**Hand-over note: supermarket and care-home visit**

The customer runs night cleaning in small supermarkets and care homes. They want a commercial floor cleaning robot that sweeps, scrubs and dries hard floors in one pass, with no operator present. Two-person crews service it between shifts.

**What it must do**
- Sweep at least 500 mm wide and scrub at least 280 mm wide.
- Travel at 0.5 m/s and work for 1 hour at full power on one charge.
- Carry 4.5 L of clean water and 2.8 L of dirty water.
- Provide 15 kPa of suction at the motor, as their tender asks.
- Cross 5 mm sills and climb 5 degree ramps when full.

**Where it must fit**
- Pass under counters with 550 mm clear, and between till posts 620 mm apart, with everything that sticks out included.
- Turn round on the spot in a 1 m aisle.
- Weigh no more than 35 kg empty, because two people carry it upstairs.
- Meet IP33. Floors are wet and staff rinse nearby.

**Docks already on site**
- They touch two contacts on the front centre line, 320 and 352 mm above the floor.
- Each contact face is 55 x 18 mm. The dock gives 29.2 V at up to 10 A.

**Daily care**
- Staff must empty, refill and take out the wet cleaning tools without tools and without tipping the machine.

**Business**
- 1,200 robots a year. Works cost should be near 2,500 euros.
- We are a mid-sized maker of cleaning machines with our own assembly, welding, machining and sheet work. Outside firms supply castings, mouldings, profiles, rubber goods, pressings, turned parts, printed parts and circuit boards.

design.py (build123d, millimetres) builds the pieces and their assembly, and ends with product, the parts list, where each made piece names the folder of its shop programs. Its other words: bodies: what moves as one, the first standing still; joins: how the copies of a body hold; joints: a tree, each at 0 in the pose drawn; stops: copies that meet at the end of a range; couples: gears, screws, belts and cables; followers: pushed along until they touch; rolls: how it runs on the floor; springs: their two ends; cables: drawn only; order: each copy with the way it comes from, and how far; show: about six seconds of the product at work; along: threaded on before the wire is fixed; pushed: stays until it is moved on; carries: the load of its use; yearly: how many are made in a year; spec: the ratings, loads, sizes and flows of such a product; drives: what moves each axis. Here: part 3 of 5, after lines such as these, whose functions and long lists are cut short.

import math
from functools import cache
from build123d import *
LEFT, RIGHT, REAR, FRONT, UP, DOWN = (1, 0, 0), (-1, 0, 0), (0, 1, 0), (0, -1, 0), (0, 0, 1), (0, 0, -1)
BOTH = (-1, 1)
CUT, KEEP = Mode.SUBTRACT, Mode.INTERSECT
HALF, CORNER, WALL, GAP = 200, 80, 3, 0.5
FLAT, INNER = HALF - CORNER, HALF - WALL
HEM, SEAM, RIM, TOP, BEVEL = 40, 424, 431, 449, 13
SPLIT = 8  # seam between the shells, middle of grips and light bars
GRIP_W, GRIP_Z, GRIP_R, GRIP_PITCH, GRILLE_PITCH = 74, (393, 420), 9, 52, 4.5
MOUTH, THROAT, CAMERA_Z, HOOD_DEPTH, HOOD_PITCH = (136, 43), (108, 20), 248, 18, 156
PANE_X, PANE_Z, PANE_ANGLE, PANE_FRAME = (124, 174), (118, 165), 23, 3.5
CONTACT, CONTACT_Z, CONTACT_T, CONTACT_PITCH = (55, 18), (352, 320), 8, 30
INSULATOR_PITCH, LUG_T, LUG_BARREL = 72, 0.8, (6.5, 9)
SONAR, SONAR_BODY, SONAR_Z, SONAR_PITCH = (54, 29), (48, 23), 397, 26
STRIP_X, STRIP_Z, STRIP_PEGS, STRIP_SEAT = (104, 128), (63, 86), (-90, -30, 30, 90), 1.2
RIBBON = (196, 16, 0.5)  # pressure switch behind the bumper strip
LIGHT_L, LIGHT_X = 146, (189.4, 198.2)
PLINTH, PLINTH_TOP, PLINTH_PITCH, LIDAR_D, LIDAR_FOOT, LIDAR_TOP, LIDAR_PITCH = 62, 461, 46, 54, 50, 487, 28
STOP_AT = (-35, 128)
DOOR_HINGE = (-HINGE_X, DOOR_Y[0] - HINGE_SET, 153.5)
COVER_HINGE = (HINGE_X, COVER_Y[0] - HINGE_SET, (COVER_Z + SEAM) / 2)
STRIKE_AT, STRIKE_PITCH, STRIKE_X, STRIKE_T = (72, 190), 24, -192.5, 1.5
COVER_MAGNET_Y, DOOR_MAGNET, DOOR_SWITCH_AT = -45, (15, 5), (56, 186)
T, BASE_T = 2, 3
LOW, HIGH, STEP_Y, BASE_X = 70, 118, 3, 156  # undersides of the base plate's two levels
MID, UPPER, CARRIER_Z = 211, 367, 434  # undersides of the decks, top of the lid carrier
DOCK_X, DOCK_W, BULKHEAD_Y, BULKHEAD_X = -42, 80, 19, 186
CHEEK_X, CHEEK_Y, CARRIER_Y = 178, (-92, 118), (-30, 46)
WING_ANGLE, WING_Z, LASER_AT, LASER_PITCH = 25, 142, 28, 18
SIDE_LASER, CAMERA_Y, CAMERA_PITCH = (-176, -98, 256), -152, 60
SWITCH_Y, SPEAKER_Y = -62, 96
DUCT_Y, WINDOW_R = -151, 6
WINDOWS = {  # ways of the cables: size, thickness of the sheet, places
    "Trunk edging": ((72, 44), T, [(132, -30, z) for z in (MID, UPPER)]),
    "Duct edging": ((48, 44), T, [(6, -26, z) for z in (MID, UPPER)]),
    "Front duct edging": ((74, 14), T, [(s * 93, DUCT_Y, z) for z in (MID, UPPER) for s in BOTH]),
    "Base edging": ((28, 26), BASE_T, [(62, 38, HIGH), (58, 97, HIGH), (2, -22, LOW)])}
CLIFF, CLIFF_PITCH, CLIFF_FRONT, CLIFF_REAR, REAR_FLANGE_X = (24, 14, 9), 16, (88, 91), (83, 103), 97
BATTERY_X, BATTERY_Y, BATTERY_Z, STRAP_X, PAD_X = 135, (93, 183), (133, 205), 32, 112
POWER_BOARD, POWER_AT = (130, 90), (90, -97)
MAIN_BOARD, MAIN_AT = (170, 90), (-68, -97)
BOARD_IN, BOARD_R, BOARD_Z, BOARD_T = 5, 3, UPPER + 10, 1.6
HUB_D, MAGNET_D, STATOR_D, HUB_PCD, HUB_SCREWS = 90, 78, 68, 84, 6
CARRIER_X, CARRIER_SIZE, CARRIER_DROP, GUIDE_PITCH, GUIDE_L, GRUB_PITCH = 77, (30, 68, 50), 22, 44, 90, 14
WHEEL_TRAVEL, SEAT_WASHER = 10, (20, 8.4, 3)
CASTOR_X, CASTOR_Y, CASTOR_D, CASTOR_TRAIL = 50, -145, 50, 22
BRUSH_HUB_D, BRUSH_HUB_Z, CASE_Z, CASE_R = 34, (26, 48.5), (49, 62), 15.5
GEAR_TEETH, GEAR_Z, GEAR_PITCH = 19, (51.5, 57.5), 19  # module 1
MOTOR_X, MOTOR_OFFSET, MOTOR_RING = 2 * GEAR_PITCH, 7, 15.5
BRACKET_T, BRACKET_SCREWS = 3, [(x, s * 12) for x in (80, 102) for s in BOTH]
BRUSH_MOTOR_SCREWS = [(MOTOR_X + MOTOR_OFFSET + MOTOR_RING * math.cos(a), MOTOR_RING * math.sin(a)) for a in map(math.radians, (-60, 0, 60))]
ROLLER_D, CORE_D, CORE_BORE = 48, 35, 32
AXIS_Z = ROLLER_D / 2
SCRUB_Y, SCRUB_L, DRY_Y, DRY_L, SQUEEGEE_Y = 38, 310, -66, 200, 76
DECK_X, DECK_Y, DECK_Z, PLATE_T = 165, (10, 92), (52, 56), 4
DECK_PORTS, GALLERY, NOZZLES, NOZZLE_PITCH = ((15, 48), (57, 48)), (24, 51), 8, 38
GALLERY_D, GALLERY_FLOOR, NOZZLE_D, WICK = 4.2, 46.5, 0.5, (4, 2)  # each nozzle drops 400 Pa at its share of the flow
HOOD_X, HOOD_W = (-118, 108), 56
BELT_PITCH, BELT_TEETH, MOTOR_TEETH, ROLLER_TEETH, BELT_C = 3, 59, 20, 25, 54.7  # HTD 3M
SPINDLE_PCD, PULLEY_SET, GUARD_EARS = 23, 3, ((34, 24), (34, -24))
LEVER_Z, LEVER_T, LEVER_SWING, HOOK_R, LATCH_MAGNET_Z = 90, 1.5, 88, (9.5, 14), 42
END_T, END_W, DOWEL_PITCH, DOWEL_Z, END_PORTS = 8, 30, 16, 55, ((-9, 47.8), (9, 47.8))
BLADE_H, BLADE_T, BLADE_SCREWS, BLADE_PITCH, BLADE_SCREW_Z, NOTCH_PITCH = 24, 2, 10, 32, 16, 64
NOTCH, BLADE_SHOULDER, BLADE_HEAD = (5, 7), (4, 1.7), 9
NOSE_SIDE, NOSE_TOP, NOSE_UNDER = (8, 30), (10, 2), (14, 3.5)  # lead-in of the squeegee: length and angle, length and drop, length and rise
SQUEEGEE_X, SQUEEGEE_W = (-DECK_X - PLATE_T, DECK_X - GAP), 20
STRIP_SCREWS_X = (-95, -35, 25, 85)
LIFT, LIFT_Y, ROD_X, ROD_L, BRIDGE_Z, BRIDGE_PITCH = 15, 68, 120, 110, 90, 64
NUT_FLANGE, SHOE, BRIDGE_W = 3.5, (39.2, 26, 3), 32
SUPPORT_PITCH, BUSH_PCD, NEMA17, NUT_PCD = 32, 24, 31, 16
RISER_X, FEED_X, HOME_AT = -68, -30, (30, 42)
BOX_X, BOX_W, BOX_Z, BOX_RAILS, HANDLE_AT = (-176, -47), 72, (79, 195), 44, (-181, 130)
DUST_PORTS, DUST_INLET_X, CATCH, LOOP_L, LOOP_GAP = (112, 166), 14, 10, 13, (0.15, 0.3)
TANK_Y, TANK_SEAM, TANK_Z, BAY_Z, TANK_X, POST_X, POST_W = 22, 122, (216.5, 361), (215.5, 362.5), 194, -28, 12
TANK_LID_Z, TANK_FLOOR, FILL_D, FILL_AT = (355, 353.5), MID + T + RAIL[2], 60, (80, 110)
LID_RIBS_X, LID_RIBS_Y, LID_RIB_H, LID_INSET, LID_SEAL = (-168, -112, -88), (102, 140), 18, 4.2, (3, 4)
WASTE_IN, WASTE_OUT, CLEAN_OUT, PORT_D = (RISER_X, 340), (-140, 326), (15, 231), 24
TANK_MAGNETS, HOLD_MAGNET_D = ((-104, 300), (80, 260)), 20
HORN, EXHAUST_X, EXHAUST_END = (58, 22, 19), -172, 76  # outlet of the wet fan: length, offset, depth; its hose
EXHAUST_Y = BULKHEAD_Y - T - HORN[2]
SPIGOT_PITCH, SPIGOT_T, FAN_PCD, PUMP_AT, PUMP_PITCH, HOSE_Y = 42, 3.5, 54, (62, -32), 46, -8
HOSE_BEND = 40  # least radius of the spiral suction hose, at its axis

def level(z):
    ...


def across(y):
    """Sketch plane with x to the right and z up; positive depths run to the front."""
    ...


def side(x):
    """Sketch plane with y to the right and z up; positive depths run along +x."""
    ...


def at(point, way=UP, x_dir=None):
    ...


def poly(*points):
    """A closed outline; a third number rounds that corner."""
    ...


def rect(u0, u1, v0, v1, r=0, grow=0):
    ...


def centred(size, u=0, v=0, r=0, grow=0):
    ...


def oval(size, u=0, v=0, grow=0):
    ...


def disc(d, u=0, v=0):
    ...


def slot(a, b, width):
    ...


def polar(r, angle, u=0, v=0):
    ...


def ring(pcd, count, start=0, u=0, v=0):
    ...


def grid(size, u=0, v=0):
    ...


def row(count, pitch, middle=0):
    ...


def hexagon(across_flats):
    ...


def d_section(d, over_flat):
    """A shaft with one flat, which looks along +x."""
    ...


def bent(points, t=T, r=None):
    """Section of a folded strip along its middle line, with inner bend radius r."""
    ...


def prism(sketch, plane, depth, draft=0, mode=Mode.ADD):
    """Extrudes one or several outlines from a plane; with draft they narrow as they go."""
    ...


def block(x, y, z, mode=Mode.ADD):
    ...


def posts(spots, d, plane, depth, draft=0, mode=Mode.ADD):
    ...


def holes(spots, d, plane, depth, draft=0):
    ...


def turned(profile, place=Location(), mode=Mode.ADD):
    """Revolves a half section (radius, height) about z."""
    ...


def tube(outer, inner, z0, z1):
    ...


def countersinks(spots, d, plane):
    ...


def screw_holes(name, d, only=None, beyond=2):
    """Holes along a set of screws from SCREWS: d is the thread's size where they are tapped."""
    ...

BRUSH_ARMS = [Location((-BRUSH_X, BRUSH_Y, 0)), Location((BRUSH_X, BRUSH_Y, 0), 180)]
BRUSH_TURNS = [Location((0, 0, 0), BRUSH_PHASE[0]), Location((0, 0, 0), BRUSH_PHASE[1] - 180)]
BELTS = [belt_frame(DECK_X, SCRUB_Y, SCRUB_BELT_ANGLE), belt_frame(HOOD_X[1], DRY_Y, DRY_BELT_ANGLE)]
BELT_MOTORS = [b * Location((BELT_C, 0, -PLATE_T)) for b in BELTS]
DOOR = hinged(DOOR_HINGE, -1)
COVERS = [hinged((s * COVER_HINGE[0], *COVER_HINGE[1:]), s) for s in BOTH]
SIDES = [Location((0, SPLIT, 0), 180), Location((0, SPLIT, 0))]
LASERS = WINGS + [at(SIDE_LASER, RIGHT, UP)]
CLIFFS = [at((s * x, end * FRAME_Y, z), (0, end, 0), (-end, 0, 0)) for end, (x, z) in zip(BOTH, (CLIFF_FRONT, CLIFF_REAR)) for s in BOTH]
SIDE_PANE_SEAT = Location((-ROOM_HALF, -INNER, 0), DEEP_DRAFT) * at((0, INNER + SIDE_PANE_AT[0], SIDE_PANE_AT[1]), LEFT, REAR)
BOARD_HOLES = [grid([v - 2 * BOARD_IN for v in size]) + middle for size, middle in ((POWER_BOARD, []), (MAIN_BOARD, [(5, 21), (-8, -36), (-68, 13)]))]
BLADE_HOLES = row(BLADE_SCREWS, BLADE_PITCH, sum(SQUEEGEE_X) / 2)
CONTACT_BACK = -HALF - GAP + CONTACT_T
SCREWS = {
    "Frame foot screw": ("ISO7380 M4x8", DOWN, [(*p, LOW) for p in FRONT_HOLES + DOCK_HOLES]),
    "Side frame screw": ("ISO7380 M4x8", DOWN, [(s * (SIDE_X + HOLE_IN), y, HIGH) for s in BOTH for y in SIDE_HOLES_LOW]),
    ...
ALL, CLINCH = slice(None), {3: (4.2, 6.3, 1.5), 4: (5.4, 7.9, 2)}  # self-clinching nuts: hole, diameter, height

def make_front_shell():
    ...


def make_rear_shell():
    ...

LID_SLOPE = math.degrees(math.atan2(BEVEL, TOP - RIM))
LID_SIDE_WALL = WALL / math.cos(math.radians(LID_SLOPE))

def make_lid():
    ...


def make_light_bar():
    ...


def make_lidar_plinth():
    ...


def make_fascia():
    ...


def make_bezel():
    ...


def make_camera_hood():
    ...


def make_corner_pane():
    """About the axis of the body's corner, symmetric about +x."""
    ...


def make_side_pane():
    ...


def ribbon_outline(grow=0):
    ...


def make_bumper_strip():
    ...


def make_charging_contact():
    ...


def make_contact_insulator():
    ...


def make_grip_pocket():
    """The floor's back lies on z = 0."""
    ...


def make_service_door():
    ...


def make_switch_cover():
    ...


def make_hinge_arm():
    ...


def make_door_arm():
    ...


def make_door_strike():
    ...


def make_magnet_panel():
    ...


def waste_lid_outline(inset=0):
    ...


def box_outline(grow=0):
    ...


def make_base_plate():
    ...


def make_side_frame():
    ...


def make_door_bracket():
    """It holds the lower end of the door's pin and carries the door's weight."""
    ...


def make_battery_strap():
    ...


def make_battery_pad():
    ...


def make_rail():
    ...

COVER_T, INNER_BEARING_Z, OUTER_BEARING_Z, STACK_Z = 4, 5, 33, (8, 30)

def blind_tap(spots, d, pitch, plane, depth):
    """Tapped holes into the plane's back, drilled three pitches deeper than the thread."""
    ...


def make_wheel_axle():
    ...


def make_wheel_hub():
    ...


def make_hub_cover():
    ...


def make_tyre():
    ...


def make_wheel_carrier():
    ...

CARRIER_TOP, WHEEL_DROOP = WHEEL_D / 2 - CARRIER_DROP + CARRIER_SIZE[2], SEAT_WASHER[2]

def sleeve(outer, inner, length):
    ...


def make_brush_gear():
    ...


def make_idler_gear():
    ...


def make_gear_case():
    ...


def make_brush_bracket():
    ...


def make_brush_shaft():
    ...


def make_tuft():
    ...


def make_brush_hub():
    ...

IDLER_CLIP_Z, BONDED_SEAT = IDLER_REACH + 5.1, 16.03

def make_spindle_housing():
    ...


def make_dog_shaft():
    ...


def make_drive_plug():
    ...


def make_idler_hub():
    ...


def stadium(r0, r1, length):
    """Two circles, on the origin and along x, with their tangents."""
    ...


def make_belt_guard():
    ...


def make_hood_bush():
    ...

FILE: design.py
def blade(ends, spots, notches=()):
    """Drawn flat: x along the floor, y upward."""
    with BuildPart() as strip:
        with BuildSketch():
            add(rect(*ends, 0, BLADE_H, 1))
            with Locations(*[(x, BLADE_SCREW_Z) for x in spots]):
                Circle(BLADE_SHOULDER[0] / 2, mode=CUT)
            for x in notches:
                add(rect(*row(2, NOTCH[0], x), -1, NOTCH[1]), mode=CUT)
        extrude(amount=BLADE_T)
    return strip.part


def make_dry_strip():
    return blade(HOOD_X, STRIP_SCREWS_X)


def make_hose_spigot():
    """For suction hose of 25 mm bore."""
    with BuildPart() as spigot:
        prism(centred((SPIGOT_PITCH + 10, 31), r=8), level(0), SPIGOT_T)
        posts([(0, 0)], 25.2, level(0), 23, 0.5)
        holes([(0, 0)], 21.2, level(0), 23, 0.5)
        holes(ring(SPIGOT_PITCH, 2), 3.4, level(0), SPIGOT_T)
    return spigot.part


def make_port_seal():
    return sleeve(33, PORT_D + 1, 4)


# ---------------------------------------------------------------- wet deck
HEAD_W, HEAD_Z, LIP_Z = 26, (45, 51.6), 42  # T-head of the squeegee
RISER = [(7.5, DECK_Z[0]), (8.6, DECK_Z[0]), (8.98, DECK_Z[0] + 0.6), (8.98, DECK_Z[1]), (10, DECK_Z[1]), (10, HIGH + 12), (9.2, HIGH + 14), (7.5, HIGH + 14)]


def deck_section():
    (y0, y1), (z0, z1) = DECK_Y, DECK_Z
    (a, b), (c, d) = row(2, HEAD_W + 0.6, SQUEEGEE_Y), row(2, SQUEEGEE_W + 0.6, SQUEEGEE_Y)
    return poly((y0, 14, 1), (y0 + 2.5, 14, 1), (y0 + 2.5, 42, 2), (19, 44, 2), (21, GALLERY_FLOOR, 2), (27, GALLERY_FLOOR, 1), (30, z0, 2), (52, z0, 2), (52, 45, 2), (55, LIP_Z, 1), (c, LIP_Z, 0.5), (c, HEAD_Z[0], 0.5),
                (a, HEAD_Z[0]), (a, z0), (b, z0), (b, HEAD_Z[0]), (d, HEAD_Z[0], 0.5), (d, LIP_Z, 0.5), (y1, LIP_Z, 1), (y1, z1, 1.5), (y0, z1, 2))


def make_wet_deck():
    top = level(DECK_Z[1])
    with BuildPart() as deck:
        prism(deck_section(), side(-DECK_X), 2 * DECK_X)
        # water gallery with its feed and nozzles
        holes([GALLERY], GALLERY_D, side(-DECK_X), 2 * DECK_X)
        holes([(x, GALLERY[0]) for x in row(NOZZLES, NOZZLE_PITCH)], NOZZLE_D, level(GALLERY[1]), -6)
        holes([(FEED_X, GALLERY[0])], 4, top, GALLERY[1] - DECK_Z[1])
        holes([(RISER_X, SQUEEGEE_Y)], 18, top, -5)
        for s in BOTH:
            holes([GALLERY], 5, side(s * DECK_X), -s * 7)
            for y, z in DECK_PORTS:
                blind_tap([(0, 0)], 4, 0.7, Plane((s * DECK_X, y, z), z_dir=(s, 0, 0)), 10)
        screw_holes("Rod support screw", 4)
        screw_holes("Lift bridge screw", 4)
    return deck.part


def make_latch_plate():
    (a, b), (c, d), top = row(2, END_W, SCRUB_Y), row(2, END_W, SQUEEGEE_Y), LEVER_Z + 13
    face, slot_y = side(-DECK_X), SQUEEGEE_Y - HEAD_W / 2 - 0.3
    with BuildPart() as plate:
        prism(poly((DECK_Y[0], 41, 2), (slot_y, 41, 1), (slot_y, DECK_Z[0] + 1, 1), (d, DECK_Z[0] + 1, 1), (d, top, 3), (c, top, 3), (c, 62, 2), (b, 62, 2), (b, top, 3), (a, top, 3), (a, DECK_Z[1], 3), (DECK_Y[0], DECK_Z[1], 2)), face, -PLATE_T)
        holes([(SCRUB_Y, AXIS_Z)], ROLLER_D + 2, face, -PLATE_T)
        prism([rect(*row(2, 20.4, y), LEVER_Z - HOOK_R[1] - 1, LEVER_Z - 4, 1) for y in (SCRUB_Y, SQUEEGEE_Y)], face, -PLATE_T, mode=CUT)  # windows of the hooks
        holes(DECK_PORTS, 4.5, face, -PLATE_T)
        holes([(y, DOWEL_Z) for y in row(2, DOWEL_PITCH, SCRUB_Y)], 3.98, face, -PLATE_T)
    return plate.part


TONGUE_W = 15


def end_plate(features):
    """A cartridge's end, drawn flat: y is the height above the floor, the outer face lies on z = END_T."""
    w, t = END_W / 2, TONGUE_W / 2
    with BuildPart() as plate:
        prism(poly((-w, 9, 6), (w, 9, 6), (w, 61, 3), (t, 61, 1), (t, LEVER_Z + 3.5, 2), (-t, LEVER_Z + 3.5, 2), (-t, 61, 1), (-w, 61, 3)), level(0), END_T)
        holes([(LEVER_Z, END_T / 2)], 2.98, side(-w), END_W)
        turned([(0, 0), (3.05, 0), (3.05, -1.5), (0, -3.33)], Location((0, LATCH_MAGNET_Z, END_T)), CUT)
        features()
    return plate.part


def make_roller_end():
    def features():
        holes([(0, AXIS_Z)], BONDED_SEAT, level(0), END_T)
        holes([(x, DOWEL_Z) for x in row(2, DOWEL_PITCH)], 4.1, level(0), END_T)
    return end_plate(features)


def make_squeegee_end():
    def features():
        holes([(0, AXIS_Z)], 4, level(0), END_T)
        holes(END_PORTS, 3.4, level(0), END_T)
        countersinks(END_PORTS, 6.8, level(END_T))
    return end_plate(features)


def make_latch_lever():
    """The pin runs along y through the origin; the hooks reach toward +x."""
    t, face, cheek = LEVER_T, -END_T / 2 - 2.25, TONGUE_W / 2 + 1.05
    (inner, outer), eye, half = HOOK_R, AXIS_Z - LEVER_Z, cheek + 0.75
    with BuildSketch() as hook:
        Circle(outer)
        Circle(inner, mode=CUT)
        add(poly((0, 0), polar(20, -8), (20, -20), (0, -20)), mode=KEEP)
        add(poly((face + 2.25, -outer), (0, -outer), (3, -inner - 1), (3, 3.8, 3), (face + 2.25, 3.8)))
    with BuildSketch() as blade_outline:
        add([rect(-half, half, eye, -outer - 3), rect(-5.8, 5.8, -outer - 3, -outer + 1), disc(28, 0, eye)])
        add(disc(16, 0, eye), mode=CUT)
    with BuildPart() as lever:
        prism(blade_outline.face(), side(face - t / 2), t)
        prism(bent([(face + 2.25, -cheek), (face, -cheek), (face, cheek), (face + 2.25, cheek)], t), level(-outer), outer + 3.8)
        for s in BOTH:
            prism(hook.face(), across(s * cheek + t / 2), t)
        holes([(0, 0)], 3.2, across(half), 2 * half)
    return lever.part


CHANNEL = [(5, 47.5, 1.5), (5, 43, 1), (SQUEEGEE_W / 2 - 2.5, 40, 2), (SQUEEGEE_W / 2 - 2.5, 22, 1), (SQUEEGEE_W / 2 - 4, 20.5, 1), (SQUEEGEE_W / 2 - 4, 8, 0.5)]  # half of it


def symmetric(half):
    return poly(*half, *[(-p[0], *p[1:]) for p in half[::-1]])


def squeegee_section():
    w, h, (z0, z1) = SQUEEGEE_W / 2, HEAD_W / 2, HEAD_Z
    return symmetric([*CHANNEL, (w, CHANNEL[-1][1], 0.5), (w, z0), (h, z0, 0.5), (h, z1, 0.5), (11, z1), (11, z1 - 1)])


def make_squeegee_body():
    (x0, x1), (z0, z1), w, h = SQUEEGEE_X, HEAD_Z, SQUEEGEE_W / 2, HEAD_W / 2
    with BuildPart() as body:
        prism(squeegee_section(), side(x0), x1 - x0)
        # the nose tapers on all sides, so that it finds the slot
        prism(poly((x1 - NOSE_TOP[0], z1), (x1, z1), (x1, z1 - NOSE_TOP[1])), across(h), 2 * h, mode=CUT)
        for s in BOTH:
            prism(poly((x1 - NOSE_SIDE[0], s * h), (x1, s * h), (x1, s * (h - NOSE_SIDE[0] * math.tan(math.radians(NOSE_SIDE[1]))))), level(0), z1, mode=CUT)
            prism(poly((x1 - NOSE_UNDER[0], z0), (x1, z0), (x1, z0 + NOSE_UNDER[1])), across(s * w), -s * w, mode=CUT)
        holes([(RISER_X, 0)], 14, level(HEAD_Z[1]), -14)
        holes([(x, BLADE_SCREW_Z) for x in BLADE_HOLES], 3, across(SQUEEGEE_W), 2 * SQUEEGEE_W)
        for y, z in END_PORTS:
            blind_tap([(0, 0)], 3, 0.5, Plane((x0, y, z), z_dir=RIGHT), 9.5)
    return body.part


def make_front_blade():
    return blade(SQUEEGEE_X, BLADE_HOLES, row(5, NOTCH_PITCH, sum(SQUEEGEE_X) / 2))


def make_rear_blade():
    return blade(SQUEEGEE_X, BLADE_HOLES)


PLUG_T = 4


def make_squeegee_plug():
    """It shuts an end of the channel down to the floor, so that the air comes in by the notches. Drawn flat, y upward."""
    with BuildPart() as plug:
        prism(symmetric([*CHANNEL, (SQUEEGEE_W / 2, CHANNEL[-1][1]), (SQUEEGEE_W / 2, 0)]), level(0), PLUG_T)
    return plug.part


def make_wick():
    """It lies under the nozzles and wipes their water along the pile."""
    with BuildPart() as wick:
        with BuildSketch():
            RectangleRounded(SCRUB_L, WICK[0], 1)
        extrude(amount=WICK[1])
    return wick.part


def make_squeegee_seal():
    return sleeve(21, 14, 2)


def make_riser():
    with BuildPart() as riser:
        turned(RISER)
    return riser.part


def make_riser_wiper():
    with BuildPart() as wiper:
        with BuildSketch():
            RectangleRounded(SPIGOT_PITCH + 10, 31, 8)
            Circle(9.8, mode=CUT)
            with PolarLocations(SPIGOT_PITCH / 2, 2):
                Circle(1.7, mode=CUT)
        extrude(amount=1)
    return wiper.part


def make_lift_shoe():
    """It runs between the bridge's legs and keeps the nut from turning."""
    with BuildPart() as shoe:
        with BuildSketch():
            RectangleRounded(*SHOE[:2], 2)
            Circle(4.2, mode=CUT)
        extrude(amount=SHOE[2])
        holes(ring(NUT_PCD, 2, 90), 3.2, level(0), SHOE[2])
        countersinks(ring(NUT_PCD, 2, 90), 6.8, Plane((0, 0, 0), LEFT, DOWN))
    return shoe.part


def make_lift_bridge():
    """It only lies on the nut's flange: the nut lifts the deck, but never holds it down."""
    foot, top, leg, end = DECK_Z[1] + T / 2, BRIDGE_Z - T / 2, BRIDGE_PITCH / 2 - 11, BRIDGE_PITCH / 2 + 8
    with BuildPart() as bridge:
        prism(bent([(-end, foot), (-leg, foot), (-leg, top), (leg, top), (leg, foot), (end, foot)]), across(BRIDGE_W / 2), BRIDGE_W)
        prism(slot((0, 0), (0, -BRIDGE_W), 11), level(BRIDGE_Z), -T, mode=CUT)
        holes(ring(BRIDGE_PITCH, 2), 4.5, level(DECK_Z[1]), T)
    return bridge.part


# ---------------------------------------------------------------- circuit boards
def board(size, spots):
    with BuildPart() as pcb:
        with BuildSketch():
            RectangleRounded(*size, BOARD_R)
            with Locations(*spots):
                Circle(1.6, mode=CUT)
        extrude(amount=BOARD_T)
    return pcb.part


def make_power_board():
    return board(POWER_BOARD, BOARD_HOLES[0])


def make_controller_board():
    return board(MAIN_BOARD, BOARD_HOLES[1])


# ---------------------------------------------------------------- bought parts
def lathe(*profiles):
    with BuildPart() as part:
        for profile in profiles:
            turned(profile)
    return part.part


def rod(d, z0, z1):
    return tube(d, 0, z0, z1)


@cache
def make_screw(size):
    kind, sizes = size.split()
    d, length = map(float, sizes.lstrip("M").split("x"))
    r = d / 2
    point = [(0, -length), (0.8 * r, -length), (r, 0.12 * d - length)] if "M" in sizes else [(0, -length), (0.2 * r, -length), (r, 0.8 * d - length)]
    head = {"ISO7380": [(r, 0), (0.95 * d, 0), (0.95 * d, 0.1 * d), (0.8 * d, 0.32 * d), (0.4 * d, 0.55 * d)],
            "ISO4762": [(r, 0), (0.875 * d, 0), (0.875 * d, 0.9 * d), (0.79 * d, d)],
            "ISO10642": [(r, -0.62 * d), (1.12 * d, 0)],
            "ISO4026": [(r, 0)],
            "DIN653": [(r, 0), (2 * d, 0, 0.4), (2 * d, 0.9 * d, 0.4), (r, 0.9 * d)],
            "SHOULDER": [(r, -BLADE_SHOULDER[1]), (BLADE_SHOULDER[0] / 2, -BLADE_SHOULDER[1]), (BLADE_SHOULDER[0] / 2, 0), (BLADE_HEAD / 2, 0), (BLADE_HEAD / 2, 0.6), (d, 1.5)],
            "TAPPING": [(r, 0), (0.95 * d, 0), (0.95 * d, 0.48 * d), (0.62 * d, 0.83 * d)],
            "WOOD": [(r, -r), (d, 0)]}[kind]
    with BuildPart() as screw:
        turned([*point, *head, (0, head[-1][1])])
        if kind != "DIN653":
            prism(hexagon(0.55 * d), level(head[-1][1]), -0.35 * d, mode=CUT)
    return screw.part


def make_dowel(d, length):
    r, c = d / 2, min(0.1 * d, 0.5)
    return lathe([(0, 0), (r - c, 0), (r, c), (r, length - c), (r - c, length), (0, length)])


def make_nut(d, across_flats, height):
    with BuildPart() as nut:
        prism(hexagon(across_flats), level(0), height)
        holes([(0, 0)], d, level(0), height)
    return nut.part


def make_lock_nut(d, across_flats, height, overall):
    with BuildPart() as nut:
        add(make_nut(d, across_flats, height))
        turned([(d / 2, height), (0.47 * across_flats, height), (0.4 * across_flats, overall), (d / 2, overall)])
    return nut.part


def make_clinch_nut(d):
    shank, body, height = CLINCH[d]
    return lathe(tube(shank, d, -0.9, 0), tube(body, d, 0, height))


def make_e_clip(groove, outside):
    """DIN 6799; it opens toward +x."""
    with BuildPart() as clip:
        add(sleeve(outside, groove, 0.7))
        prism(poly((0, -0.42 * groove), (0.3 * groove, -0.42 * groove), (outside, -0.7 * groove), (outside, 0.7 * groove), (0.3 * groove, 0.42 * groove), (0, 0.42 * groove)), level(0), 0.7, mode=CUT)
    return clip.part


def make_edging(size, t, _):
    """Edge trim round a window in a sheet that lies on z = 0."""
    with BuildPart() as trim:
        prism(centred(size, r=WINDOW_R), level(0), t)
        prism(centred(size, r=WINDOW_R, grow=2), level(t), 1)
        prism(centred(size, r=WINDOW_R, grow=-1), level(0), t + 1, mode=CUT)
    return trim.part


def make_shoulder_screw(d, length, thread, thread_l, head, head_h):
    """The shoulder seats on z = 0; the head lies at +z."""
    with BuildPart() as screw:
        turned([(0, -thread_l), (thread / 2, -thread_l), (thread / 2, 0), (d / 2 - 0.02, 0), (d / 2 - 0.02, length), (head / 2, length), (head / 2, length + head_h), (0, length + head_h)])
        prism(hexagon(d / 2), level(length + head_h), -head_h / 2, mode=CUT)
    return screw.part


def make_standoff(length):
    """M4, male and female."""
    with BuildPart() as post:
        prism(hexagon(7), level(0), length)
        posts([(0, 0)], 4, level(0), -8)
        holes([(0, 0)], 4, level(length), -10)
    return post.part


def make_bearing(bore, outside, width, ring_d):
    """Inner and outer ring."""
    return sleeve(ring_d, bore, width), lathe(tube(outside, ring_d + 0.2, 0.3, width - 0.3), tube(outside, outside - 2.4, 0, width))


def make_floating_bearing():
    """6901: the inner ring with the balls that carry its spring's preload, and the outer ring."""
    return (lathe(tube(15.8, 12, 0, 6), tube(20.8, 15, 1.8, 4.2)),
            lathe(tube(24, 20.84, 0, 6), tube(22, 16, 0.3, 1.76), tube(22, 16, 4.24, 5.7)))

def make_flanged_bearing():
    """F688: the inner ring with its balls, and the outer ring."""
    return (lathe(tube(10.6, 8, 0, 5), tube(13.6, 10, 1.6, 3.4)),
            lathe(tube(16, 13.64, 0, 5), tube(14, 10.8, 0.3, 1.56), tube(14, 10.8, 3.44, 4.7), tube(18, 15, 3.9, 5)))


def make_hub_stator():
    z0, z1 = STACK_Z
    with BuildPart() as stator:
        turned([(8, 19), (12, 19), (12, 23), (19, 23), (19, z0), (22, z0), (22, z1), (8, z1)])
        turned(tube(STATOR_D, STATOR_D - 4, z0, z1))
        prism([Location((0, 0, 0), 20 * k) * centred((11, 6.4), 26.7, 0) for k in range(18)], level(z0 - 1.5), z1 - z0 + 4.5)  # coils
        turned(tube(39, 24, 13, 14.6))  # board of the Hall sensors and the encoder
    return stator.part


def make_gear_motor(d, gearbox, can, boss, pcd, thread):
    """Planetary gear motor; its face lies on z = 0."""
    with BuildPart() as motor:
        turned([(4.1, -5), (4.1, 2.5), (boss / 2, 2.5), (boss / 2, 0), (d / 2, 0), (d / 2, -gearbox), (d / 2 - 0.4, -gearbox), (d / 2 - 0.4, -gearbox - can, 2),
                (6, -gearbox - can), (6, -gearbox - can - 3), (0, -gearbox - can - 3), (0, -5)])
        holes(ring(pcd, 4), thread, level(0), -8)
    return motor.part


def make_motor_shaft(d, over_flat, z0, flat, z1):
    with BuildPart() as shaft:
        posts([(0, 0)], d, level(z0), flat - z0)
        prism(d_section(d, over_flat), level(flat), z1 - flat)
    return shaft.part


def make_brush_motor():
    """Spur gear motor in the brush arm's frame."""
    face, middle = CASE_Z[1] + BRACKET_T, [(MOTOR_X + MOTOR_OFFSET, 0)]
    with BuildPart() as motor:
        posts(middle, 37, level(face), 22)
        posts(middle, 34.5, level(face + 22), 31)
        posts(middle, 12, level(face + 53), 3)
        posts([(MOTOR_X, 0)], 12, level(face), -6)
        holes([(MOTOR_X, 0)], 6.1, level(face - 6), 10)
        holes(BRUSH_MOTOR_SCREWS, 3, level(face), 4)
    return motor.part


def pitch_radius(teeth):
    return teeth * BELT_PITCH / (2 * math.pi)


BELT_Z = PULLEY_SET + 9.35


def make_belt():
    """The teeth lie in the pulleys' grooves and are left off."""
    r0, r1 = pitch_radius(ROLLER_TEETH), pitch_radius(MOTOR_TEETH)
    with BuildPart() as belt:
        prism(stadium(r0 + 0.8, r1 + 0.8, BELT_C), level(BELT_Z), 9)
        prism(stadium(r0 - 0.38, r1 - 0.38, BELT_C), level(BELT_Z), 9, mode=CUT)
    return belt.part


def make_pulley(teeth, hub, flange=None):
    r = pitch_radius(teeth) - 0.38
    with BuildPart() as pulley:
        turned([(4, 0), (hub / 2, 0), (hub / 2, 7.5), (r, 7.5), (r, 20.2), (4, 20.2)])
        prism([Location((0, 0, 0), 360 * k / teeth) * centred((2.56, 1.9), r) for k in range(teeth)], level(7.5), 12.7, mode=CUT)
        for z in (7.5, 19) if flange else ():
            turned(tube(flange, 8, z, z + 1.2))
        holes([(0, 3.75)], 4, side(0), hub)
    return pulley.part


def make_pile():
    """Microfibre sleeve, tufted in rows."""
    flutes = [polar(r, 15 * k + a) for k in range(24) for r, a in ((AXIS_Z, -4), (AXIS_Z, 0), (AXIS_Z, 4), (AXIS_Z - 3, 7.5))]
    with BuildPart() as pile:
        prism(poly(*flutes), level(0), -SCRUB_L)
        holes([(0, 0)], CORE_D + 0.04, level(0), -SCRUB_L)
    return pile.part


def make_bristles():
    """Sleeve with four rows of tufts in a V whose ends lead, so that it gathers the debris toward the riser."""
    tuft = rect(CORE_D / 2 + 0.5, AXIS_Z - 0.05, -1.5, 1.5)
    with BuildPart() as brush:
        turned(tube(CORE_D + 2, CORE_D + 0.04, -DRY_L, 0))
        prism([Location((0, 0, z), 90 * k - abs(z) / 2) * tuft for z in row(28, 7) for k in range(4)], level(-DRY_L / 2 - 1.5), 3)
    return brush.part


CASTOR_AXLE_Z = CASTOR_D / 2 - LOW


def make_castor_head():
    return lathe([(0, 15), (4, 15), (4, 0), (18, 0, 2), (18, -4), (6, -4), (6, -6.4), (8.5, -6.4), (8.5, -8.4), (0, -8.4)])


def make_castor_fork():
    with BuildPart() as fork:
        prism([disc(36), centred((25, 26))], level(-4.2), -2)
        for y in (13, -11):
            prism(poly((-12.5, -4.2), (12.5, -4.2), (CASTOR_TRAIL + 10, CASTOR_AXLE_Z - 7, 6), (CASTOR_TRAIL - 5, CASTOR_AXLE_Z - 7, 6)), across(y), 2)
        posts([(CASTOR_TRAIL, CASTOR_AXLE_Z)], 6, across(15), 30)
        holes([(0, 0)], 12.2, level(-4.2), -2)
    return fork.part


def make_castor_wheel():
    r = CASTOR_D / 2
    with BuildPart() as wheel:
        turned([(3.1, -10.8), (7, -10.8), (7, -4.5), (18.5, -4.5), (18.5, -9), (r, -9, 3.5), (r, 9, 3.5), (18.5, 9), (18.5, 4.5), (7, 4.5), (7, 10.8), (3.1, 10.8)], at((CASTOR_TRAIL, 0, CASTOR_AXLE_Z), REAR))
    return wheel.part


def make_lift_motor():
    with BuildPart() as motor:
        prism(centred((42.3, 42.3), r=5), level(0), 34)
        posts([(0, 0)], 22, level(0), -2)
        holes([(0, 0)], 8.1, level(-2), 12)
        holes(grid((NEMA17, NEMA17)), 3, level(0), 4.5)
    return motor.part


def make_lift_nut():
    with BuildPart() as nut:
        turned([(4, -11.5), (5.1, -11.5), (5.1, 0), (11, 0), (11, NUT_FLANGE), (4, NUT_FLANGE)])
        holes(ring(NUT_PCD, 2, 90), 3, level(0), NUT_FLANGE)
    return nut.part


def make_rod_support():
    """SHF8; its own pinch screw is left off."""
    with BuildPart() as support:
        prism(oval((SUPPORT_PITCH + 11, 20)), level(0), 5)
        posts([(0, 0)], 20, level(0), 10)
        holes([(0, 0)], 8, level(0), 10)
        block((-0.5, 0.5), (0, 10), (0, 10), CUT)
        holes(ring(SUPPORT_PITCH, 2), 5.5, level(0), 5)
    return support.part


def make_ball_bush():
    with BuildPart() as bush:
        prism(centred((25, 25), r=3), level(0), 5)
        posts([(0, 0)], 15, level(0), 45)
        holes([(0, 0)], 8.04, level(0), 45)
        holes(ring(BUSH_PCD, 4, 45), 3.4, level(0), 5)
    return bush.part


FAN_CASE = [(PORT_D / 2, 0), (35, 0, 2), (35, 34, 2), (22, 34), (22, 70, 3), (0, 70), (0, 44), (4.1, 44), (4.1, 31), (33, 31), (33, 8), (PORT_D / 2, 8)]


def make_fan_case():
    with BuildPart() as case:
        turned(FAN_CASE)
        holes(ring(FAN_PCD, 3), 4, level(0), 7)
        holes(ring(57, 12), 7, level(31), 3)  # outlets
    return case.part


def make_wet_fan_case():
    """The working air leaves by a tangential horn, for hose of 25 mm bore."""
    with BuildPart() as case:
        posts([HORN[1:]], 25, side(0), -HORN[0])
        holes([(0, 0)], 66, level(0), 34)
        turned(FAN_CASE)
        holes([HORN[1:]], 21, side(0), -HORN[0])
        holes(ring(FAN_PCD, 3), 4, level(0), 7)
    return case.part


def make_impeller():
    with BuildPart() as impeller:
        turned([(0, 16), (5, 24), (30, 24), (30, 26), (4, 26), (4, 43.9), (0, 43.9)])
        prism([Location((0, 0, 0), 40 * k) * poly((10, 0), (29, 6), (28.6, 7), (9.7, 1)) for k in range(9)], level(12), 12)
    return impeller.part


PUMP_PORTS = [(-24, y, 15) for y in row(2, 16)]


def make_pump_case():
    with BuildPart() as pump:
        prism(oval((32, PUMP_PITCH + 9)), level(0), 3)
        turned([(0, -40), (14, -40), (14, 0), (17, 0), (17, 24, 2), (0, 24), (0, 22), (14, 22), (14, 6), (1.6, 6), (1.6, -5), (0, -5)])
        posts([p[1:] for p in PUMP_PORTS], 4.4, side(PUMP_PORTS[0][0]), 10)
        holes(ring(PUMP_PITCH, 2, 90), 3.4, level(0), 3)
    return pump.part


def make_pump_rotor():
    with BuildPart() as rotor:
        turned([(0, -4.9), (1.5, -4.9), (1.5, 8), (12, 8), (12, 10), (0, 10)])
        posts(ring(16, 3), 8, level(10), 10)
    return rotor.part


def hose(points, radius):
    with BuildPart() as pipe:
        with BuildLine() as path:
            FilletPolyline(*points, radius=radius)
        with BuildSketch(Plane(points[0], z_dir=Vector(points[1]) - Vector(points[0]))):
            Circle(14.3)
            Circle(12.3, mode=CUT)
        sweep(path=path.line)
    return pipe.part


def make_dust_hose():
    """A moulded elbow: plain hose would kink between these two spigots."""
    return hose([(DUST_INLET_X, DRY_Y, LOW + BASE_T + 0.5), (DUST_INLET_X, DRY_Y, DUST_PORTS[0]), (DOCK_X + 8, DRY_Y, DUST_PORTS[0])], 22)


def make_exhaust_hose():
    """It leads the wet air down past the electronics, to the floor."""
    x, mouth = WASTE_OUT[0] - HORN[1], WASTE_OUT[1] - HORN[0]
    return hose([(u, EXHAUST_Y, z) for u, z in ((x, mouth + 18), (x, mouth - 8), (EXHAUST_X, MID + 14), (EXHAUST_X, EXHAUST_END))], HOSE_BEND)


def make_hose_clamp():
    with BuildPart() as clamp:
        prism([disc(29.8), centred((9, 6), 0, -16)], level(0), 8)
        prism([disc(28.6), centred((7, 2.8), 0, -16.6)], level(0), 8, mode=CUT)
    return clamp.part


def make_water_hose():
    low, through, front = 185, HOSE_Y - 2, -46
    line = [(SQUEEGEE_Y, HIGH + 10), (SQUEEGEE_Y, low), (through, low), (through, 240), (front, 284), (front, WASTE_IN[1]), (BULKHEAD_Y - 8, WASTE_IN[1])]
    return hose([(RISER_X, y, z) for y, z in line], HOSE_BEND)


def make_dust_bag():
    x0, x1 = BOX_X[0] + 3, BOX_X[1] - 16
    with BuildPart() as bag:
        prism(box_outline(-3.6), side(x0), x1 - x0)
        prism(box_outline(-4.2), side(x0 + 0.6), x1 - x0 - 2.6, mode=CUT)
        holes([(DRY_Y, DUST_PORTS[0])], PORT_D + 2.4, side(x1), -2)
    return bag.part


def collar(wall):
    """A spigot that snaps through a port: the wall's outer face lies on z = 0, its shoulder on z = wall."""
    r = PORT_D / 2
    return [(r - 1.5, -1.2), (r - 0.1, -1.2), (r + 0.35, -0.4), (r, -0.05), (r, wall), (r - 1.5, wall)]


def make_dust_filter():
    with BuildPart() as hepa:
        prism(centred((60, 46), DRY_Y, DUST_PORTS[1], 3), side(BOX_X[1]), -14)
        turned(collar(2), at((BOX_X[1] + 2, DRY_Y, DUST_PORTS[1]), RIGHT))
        holes([(DRY_Y, DUST_PORTS[1])], PORT_D - 3, side(BOX_X[1]), -4)
        prism([centred((1.5, 40), y, DUST_PORTS[1]) for y in row(13, 4, DRY_Y)], side(BOX_X[1] - 14), 11, mode=CUT)  # pleats
    return hepa.part


PORT_RING, PORT_RING_Z, COLLAR_L = (24, 2), 4, 4.8  # O-ring between the tank's wall and a collar's shoulder
FLOAT_D, CAGE_Z, CAGE_FLOOR, SEAT_D, SEAT_Y = 26, 57, -18, 20, 22
FLOAT_REST = CAGE_FLOOR + FLOAT_D / 2
FLOAT_RISE = round(SEAT_Y - math.sqrt(FLOAT_D ** 2 - SEAT_D ** 2) / 2 - FLOAT_REST, 1)


def make_waste_filter():
    """In the tank's outlet; z runs into the tank, y up. Air passes the float's seat and a duct of 41 x 7 to the filter. The float shuts just after the level sensor has tripped."""
    cage, top, front, back = at((0, 0, CAGE_Z), REAR), SEAT_Y + 9.5, COLLAR_L + 3, 39
    with BuildPart() as box:
        turned(collar(COLLAR_L))
        turned(rod(PORT_D + 6, COLLAR_L, front))
        block((-22, 22), (CAGE_FLOOR - 2, top), (front, back))
        block((-22, 22), (SEAT_Y, top), (back, CAGE_Z + 16))
        turned(rod(FLOAT_D + 6, CAGE_FLOOR - 2, SEAT_Y), cage)
        turned([(0, CAGE_FLOOR), (FLOAT_D / 2 + 1.5, CAGE_FLOOR), (FLOAT_D / 2 + 1.5, SEAT_Y), (SEAT_D / 2, SEAT_Y), (SEAT_D / 2, SEAT_Y + 2), (0, SEAT_Y + 2)], cage, CUT)
        prism([rect(CAGE_FLOOR + 2, SEAT_Y, z - 4, z + 4) for z in row(2, 11, CAGE_Z)], side(-20), 40, mode=CUT)
        block((-6, 6), (CAGE_FLOOR + 2, SEAT_Y), (CAGE_Z, CAGE_Z + 20), CUT)
        block((-20.5, 20.5), (CAGE_FLOOR - 0.5, top - 1), (front + 1.5, back - 1.5), CUT)
        block((-20.5, 20.5), (SEAT_Y + 1.5, top - 1), (front + 1.5, CAGE_Z + 14.5), CUT)
        holes([(0, 0)], PORT_D - 3, level(0), front + 2)
    return box.part


def make_strainer():
    """Its slots lie in the upper half, above the full level."""
    with BuildPart() as basket:
        turned(collar(COLLAR_L))
        turned([(PORT_D / 2 - 1.5, COLLAR_L), (14, COLLAR_L), (14, 60), (0, 60), (0, 58.5), (12.5, 58.5), (12.5, COLLAR_L + 1.5), (PORT_D / 2 - 1.5, COLLAR_L + 1.5)])
        prism([rect(-20, 20, z, z + 2.5) for z in range(12, 56, 5)], across(0), -11, mode=CUT)
    return basket.part


def make_o_ring(bore, cord):
    with BuildPart() as o_ring:
        Torus((bore + cord) / 2, cord / 2)
    return o_ring.part


def make_lid_seal():
    """At its free size; the tank's wall squeezes it by a quarter."""
    with BuildPart() as seal:
        prism(waste_lid_outline(-LID_SEAL[0]), level(TANK_LID_Z[0]), LID_SEAL[1])
        prism(waste_lid_outline(), level(TANK_LID_Z[0]), LID_SEAL[1], mode=CUT)
    return seal.part


def make_flat_sensor(size):
    with BuildPart() as sensor:
        prism(centred(size[:2], r=1.5), level(0), size[2])
    return sensor.part


def make_cliff_sensor():
    """It looks along -y."""
    with BuildPart() as sensor:
        prism(centred(CLIFF[:2], r=1.5), level(0), CLIFF[2])
        holes(ring(CLIFF_PITCH, 2), 3, level(0), 7.5)
        holes([(x, CLIFF[2] / 2) for x in row(2, 8)], 5, across(-CLIFF[1] / 2), -1)
    return sensor.part


def make_bumper_switch():
    with BuildPart() as ribbon:
        prism(ribbon_outline(), across(STRIP_SEAT - HALF), RIBBON[2])
    return ribbon.part


def make_lug():
    reach, length = LUG_BARREL
    with BuildPart() as lug:
        prism([disc(7), slot((0, 0), (reach, 0), 5)], level(0), LUG_T)
        posts([(reach, 0)], 4.6, level(0), length)
        holes([(0, 0)], 3.2, level(0), LUG_T)
    return lug.part


def make_sonar():
    with BuildPart() as sonar:
        prism(oval(SONAR), level(0), 2.5, 20)
        prism(oval(SONAR_BODY), level(0), -19)
        for u, v in ring(SONAR_PITCH, 2):
            turned(tube(21, 19.6, 2, 2.5), Location((u, v, 0)), CUT)
        for s in BOTH:  # clips
            prism(poly((s * SONAR_BODY[1] / 2, -WALL - 0.05), (s * (SONAR_BODY[1] / 2 + 0.7), -WALL - 0.05), (s * SONAR_BODY[1] / 2, -WALL - 4)), side(-5), 10)
    return sonar.part


def make_line_laser():
    with BuildPart() as laser:
        prism(centred((24, 28), r=2), level(0), 12)
        posts([(6, 0), (-5, 0)], 8, level(12), 2)
        holes(ring(LASER_PITCH, 2, 90), 3, level(0), 6)
    return laser.part


def make_camera():
    depth = CAMERA_Y + HALF - HOOD_DEPTH - 2.2
    with BuildPart() as camera:
        prism(centred((96, 25), r=8), level(0), depth)
        holes([(x, 0) for x in (-32, -10, 32)], 10, level(depth), -1)
        holes(ring(CAMERA_PITCH, 2), 3, level(0), 6)
    return camera.part


def make_lidar_foot():
    with BuildPart() as foot:
        turned([(0, 0), (LIDAR_FOOT / 2, 0), (LIDAR_FOOT / 2, PLINTH_TOP - CARRIER_Z), (8.1, PLINTH_TOP - CARRIER_Z), (8.1, 10), (0, 10)])
        holes(grid((LIDAR_PITCH, LIDAR_PITCH)), 3, level(0), 6)
    return foot.part


def make_lidar_head():
    r, low, top = LIDAR_D / 2, PLINTH_TOP - CARRIER_Z + 0.4, LIDAR_TOP - CARRIER_Z
    with BuildPart() as head:
        turned([(0, 10.1), (8, 10.1), (8, low), (r, low), (r, top - 4), (r - 3, top), (r - 8, top), (r - 8.5, top - 0.6), (0, top - 0.6)])
        holes([(y, low + 11) for y in row(2, 18)], 11, across(r), 6)  # lenses
    return head.part


def make_stop_button():
    return lathe([(0, 12), (6, 11.8), (10.5, 9.5, 1), (10.5, 8), (7.5, 6.5), (7.5, 4.5), (11.5, 2.5), (11.5, 0), (8, 0), (8, -12), (7, -12), (7, -28), (0, -28)])


def make_rocker():
    with BuildPart() as rocker:
        prism(centred((21, 15)), level(0), 2)
        prism(centred((19, 12.7)), level(0), -11)
        prism(poly((-8.3, 2), (8.3, 2), (8.3, 5), (0, 3), (-8.3, 3)), across(5), 10)
        prism([centred((0.8, 4.8), u) for u in row(2, 7)], level(-11), -6)
    return rocker.part


def make_battery():
    with BuildPart() as pack:
        prism(rect(*BATTERY_Y, *BATTERY_Z, r=3), side(-BATTERY_X), 2 * BATTERY_X)
    return pack.part


def make_electronics_box(size, spots):
    with BuildPart() as box:
        prism(centred(size[:2], r=3), level(0), 3)
        prism(centred((size[0] - 22, size[1]), r=3), level(0), size[2])
        prism([centred((size[0] - 34, 3), 0, y) for y in row(9, 7)], level(size[2]), -6, mode=CUT)  # fins
        holes(spots, 4.5, level(0), 3)
    return box.part


def make_led_strip():
    """On the light bar's back."""
    lean, back = math.tan(math.radians(LID_SLOPE)), lambda z: HALF - LID_SIDE_WALL - (z - RIM) * lean
    with BuildPart() as strip:
        prism(poly((back(433), 433), (back(439), 439), (back(439) - 2, 439), (back(433) - 2, 433)), across(LIGHT_L / 2 - 8), LIGHT_L - 16)
    return strip.part


def make_antenna():
    with BuildPart() as antenna:
        Box(80, 16, 1, align=(Align.CENTER, Align.CENTER, Align.MAX))
    return antenna.part


def make_float():
    with BuildPart() as ball:
        Sphere(FLOAT_D / 2)
    return ball.part


def make_hose_barb():
    with BuildPart() as barb:
        turned([(1.2, -3.5), (2, -3.5), (2, 10), (2.5, 10), (1.9, 14), (1.2, 14)])
        prism(hexagon(7), level(0), 4)
        holes([(0, 0)], 2.4, level(0), 4)
    return barb.part


def make_tank_valve():
    """z runs into the tank from its front face."""
    return lathe([(2, -12), (3.4, -12), (3.95, -11), (3.95, -1), (10, -1), (10, 0), (7.98, 0), (7.98, 5), (7.5, 5), (7.5, 26), (2, 26)])


def make_valve_socket():
    return lathe([(4.6, 1.5), (8.5, 1.5), (8.5, 0), (6, 0), (6, -14), (2.2, -14), (2.2, -21), (1.3, -21), (1.3, -12), (4, -12), (4, 0.5)])


def make_grommet():
    return lathe([(4.5, -2), (6.8, -2), (7.8, 0), (7, 0), (7, BASE_T), (9, BASE_T), (9, BASE_T + 2), (4.5, BASE_T + 2)])


def make_buffer():
    return lathe(rod(20, CARRIER_TOP + WHEEL_TRAVEL - HIGH, 0), rod(6, 0, 11))


def make_soft_switch():
    return lathe([(0, 1.2), (6, 1.2), (6, 2), (9, 1.5), (9, 0), (8, 0), (8, -14), (6.5, -14), (6.5, -20), (0, -20)])


def make_speaker():
    return lathe([(0, 2), (8, 2), (15, 0), (18, 0), (18, 3), (10, 4), (10, 7), (0, 7)])


def make_thumb_knob():
    return lathe(rod(4, -END_T + 1, 0), [(0, 0), (6, 0), (6, 7, 2), (0, 7.5)])


# ---------------------------------------------------------------- assembly
def lifted(places, *heights):
    return [p * Location((0, 0, z)) for p in places for z in heights]


def standing(spots, z, way=UP):
    return [at((*p, z), way, LEFT) for p in spots]


def gear_places(x, hand):
    """The gears of both brush arms at x, each turned with its brush."""
    return [arm * Location((x, 0, GEAR_Z[0])) * (turn if hand > 0 else turn.inverse()) for arm, turn in zip(BRUSH_ARMS, BRUSH_TURNS)]


BRUSHES = [arm * turn for arm, turn in zip(BRUSH_ARMS, BRUSH_TURNS)]
BRUSH_MOTOR_SHAFTS = [p * at((0, 0, CASE_Z[1] + BRACKET_T - GEAR_Z[0]), DOWN, LEFT) for p in gear_places(MOTOR_X, 1)]
ROLLER_PULLEYS, MOTOR_PULLEYS = lifted(BELTS, PULLEY_SET), lifted(BELT_MOTORS, PLATE_T + PULLEY_SET)
RODS = [(s * ROD_X, SQUEEGEE_Y) for s in BOTH]
CARTRIDGE_ENDS = [at((-DECK_X - PLATE_T, y, 0), RIGHT, FRONT) for y in (SCRUB_Y, SQUEEGEE_Y)]
BASE_TOP, GUIDE_TOP = HIGH + BASE_T, HIGH - SEAT_WASHER[2]
COVER_PINS = [(s * COVER_HINGE[0], COVER_HINGE[1]) for s in BOTH]
DOOR_POST, COVER_POST = 45, 20
WASTE_FILTER = at((WASTE_OUT[0], TANK_Y, WASTE_OUT[1]), REAR, RIGHT)
STRAINER = at((WASTE_IN[0], TANK_Y, WASTE_IN[1]), REAR, RIGHT)
LUGS = [at((0, CONTACT_BACK, z), REAR, LEFT) for z in CONTACT_Z]
HORN_CLAMP = at((WASTE_OUT[0] - HORN[1], EXHAUST_Y, WASTE_OUT[1] - HORN[0] + 5), UP, REAR)
DOOR_SWITCH = (8, 16, 5)
VALVE_SOCKET = at((CLEAN_OUT[0], BULKHEAD_Y, CLEAN_OUT[1]), REAR, RIGHT)
SOFT_SWITCH, STOP_BUTTON = at((-CHEEK_X, SWITCH_Y, COVER_HINGE[2]), RIGHT, UP), Location((*STOP_AT, TOP))
SONARS = [at((0, s * HALF, SONAR_Z), (0, s, 0), LEFT) for s in BOTH]
ANTENNAS = ((0, -100), (50, 100))

if __name__ == "__main__":
    light_bar, led_strip, corner_pane, contact, grip_pocket = make_light_bar(), make_led_strip(), make_corner_pane(), make_charging_contact(), make_grip_pocket()
    switch_cover, hinge_arm, rail, side_frame = make_switch_cover(), make_hinge_arm(), make_rail(), make_side_frame()
    strap, pad, spigot, port_seal, lever = make_battery_strap(), make_battery_pad(), make_hose_spigot(), make_port_seal(), make_latch_lever()
    axle, hub, hub_cover, tyre, carrier, stator = make_wheel_axle(), make_wheel_hub(), make_hub_cover(), make_tyre(), make_wheel_carrier(), make_hub_stator()
    brush_gear, idler_gear, gear_case, bracket = make_brush_gear(), make_idler_gear(), make_gear_case(), make_brush_bracket()
    brush_shaft, brush_hub, tuft, brush_motor = make_brush_shaft(), make_brush_hub(), make_tuft(), make_brush_motor()
    housing, dog_shaft, drive_plug, idler_hub, guard = make_spindle_housing(), make_dog_shaft(), make_drive_plug(), make_idler_hub(), make_belt_guard()
    roller_pulley, motor_pulley, belt = make_pulley(ROLLER_TEETH, 20, 28), make_pulley(MOTOR_TEETH, 16), make_belt()
    impeller, sonar, line_laser, cliff_sensor = make_impeller(), make_sonar(), make_line_laser(), make_cliff_sensor()
    squeegee_plug, hose_clamp, lug, hood_bush = make_squeegee_plug(), make_hose_clamp(), make_lug(), make_hood_bush()
    cover_bearing, hub_bearing = make_bearing(15, 28, 7, 19.2), make_floating_bearing()
    spindle_bearing, end_bearing = make_bearing(8, 16, 5, 10.6), make_flanged_bearing()
    guide_screw, hinge_pin = make_shoulder_screw(10, GUIDE_L, 8, 13, 16, 7), make_shoulder_screw(5, 25, 4, 8, 9, 4)
    nut, thin_nut, panel_nut = make_lock_nut(8, 13, 6.8, 9.2), make_nut(8, 13, 4), make_nut(16, 19, 3)
    large_magnet, small_magnet = lathe(rod(HOLD_MAGNET_D, 0, 3)), lathe(rod(6, 0, 3))
    clinch_nut, edging = {d: make_clinch_nut(d) for d in CLINCH}, {name: make_edging(*window) for name, window in WINDOWS.items()}
    screw = {name: make_screw(size) for name, (size, *_) in SCREWS.items()}
    assembly = Compound(children=[
        Location() * make_front_shell(),  # Front shell-1
        Location() * make_rear_shell(),  # Rear shell-1
        Location() * make_lid(),  # Lid-1
        *[p * light_bar for p in SIDES],  # Light bar
        *[p * led_strip for p in SIDES],  # LED strip
        Location((0, 0, TOP)) * make_lidar_plinth(),  # Lidar plinth-1
        Location((0, 0, CARRIER_Z)) * make_lidar_foot(),  # Lidar foot-1
        Location((0, 0, CARRIER_Z)) * make_lidar_head(),  # Lidar head-1
        STOP_BUTTON * make_stop_button(),  # Stop button-1
        SOFT_SWITCH * make_soft_switch(),  # Soft switch-1
        *[p * panel_nut for p in lifted([STOP_BUTTON], -WALL - 3) + lifted([SOFT_SWITCH], -T - 3)],  # Panel nut
        at((CHEEK_X, SWITCH_Y, COVER_HINGE[2]), LEFT, UP) * make_rocker(),  # Main switch-1
        at((T - CHEEK_X, SPEAKER_Y, COVER_HINGE[2] - 3), LEFT) * make_speaker(),  # Speaker-1
        *[p * make_antenna() for p in standing(ANTENNAS, TOP - WALL)],  # Antenna
        Location() * make_fascia(),  # Fascia-1
        Location() * make_bezel(),  # Bezel-1
        at((0, -INNER, CAMERA_Z), REAR, LEFT) * make_camera_hood(),  # Camera hood-1
        at((0, CAMERA_Y, CAMERA_Z), FRONT, LEFT) * make_camera(),  # Depth camera-1
        *[Location((s * FLAT, -FLAT, sum(PANE_Z) / 2), s * PANE_ANGLE - 90) * corner_pane for s in BOTH],  # Corner pane
        SIDE_PANE_SEAT * make_side_pane(),  # Side pane-1
        *[p * line_laser for p in LASERS],  # Line laser
        *[p * sonar for p in SONARS],  # Ultrasonic sensor
        Location() * make_bumper_strip(),  # Bumper strip-1
        Location() * make_bumper_switch(),  # Bumper switch-1
        *[p * cliff_sensor for p in CLIFFS],  # Cliff sensor
        *[at((0, CONTACT_BACK, z), FRONT, LEFT) * contact for z in CONTACT_Z],  # Charging contact
        Location() * make_contact_insulator(),  # Contact insulator-1
        *[p * lug for p in LUGS],  # Lug
        *[p * sleeve(7, 3.2, 0.5) for p in lifted(LUGS, LUG_T)],  # Terminal washer
        *[at((s * CHEEK_X, SPLIT, sum(GRIP_Z) / 2), (s, 0, 0), REAR) * grip_pocket for s in BOTH],  # Grip pocket
        DOOR * make_service_door(),  # Service door-1
        *[p * switch_cover for p in COVERS],  # Switch cover
        DOOR * make_door_arm(),  # Door arm-1
        *[p * hinge_arm for p in COVERS],  # Hinge arm
        at((*DOOR_HINGE[:2], MID - DOOR_POST), DOWN, LEFT) * make_shoulder_screw(5, 30, 4, 8, 9, 4),  # Door pin-1
        *[p * hinge_pin for p in standing(COVER_PINS, UPPER + T + COVER_POST)],  # Hinge pin
        Location() * make_door_bracket(),  # Door bracket-1
        at((*DOOR_HINGE[:2], MID), DOWN, LEFT) * make_standoff(DOOR_POST),  # Door post-1
        *[p * make_standoff(COVER_POST) for p in standing(COVER_PINS, UPPER + T)],  # Cover post
        *[p * make_lock_nut(4, 7, 3.2, 5) for p in standing([DOOR_HINGE[:2]], MID + T) + standing(COVER_PINS, UPPER, DOWN)],  # Post nut
        at((STRIKE_X, *STRIKE_AT), LEFT, REAR) * make_door_strike(),  # Door strike-1
        Location() * make_magnet_panel(),  # Magnet panel-1
        at((STRIKE_X + 1.5, *STRIKE_AT), LEFT) * lathe(rod(DOOR_MAGNET[0], 0, DOOR_MAGNET[1])),  # Door magnet-1
        at((STRIKE_X + 2.5, *DOOR_SWITCH_AT), LEFT, REAR) * make_flat_sensor(DOOR_SWITCH),  # Door switch-1
        at((BOX_X[1] + 2, DRY_Y, sum(DUST_PORTS) / 2), LEFT) * large_magnet,  # Magnet-1
        at((TANK_MAGNETS[0][0], TANK_Y, TANK_MAGNETS[0][1]), FRONT) * large_magnet,  # Magnet-2
        at((TANK_MAGNETS[1][0], TANK_Y, TANK_MAGNETS[1][1]), FRONT) * large_magnet,  # Magnet-3
        *[at((s * CHEEK_X, COVER_MAGNET_Y, COVER_HINGE[2]), (s, 0, 0)) * small_magnet for s in BOTH],  # Cover magnet
        Location() * make_base_plate(),  # Base plate-1
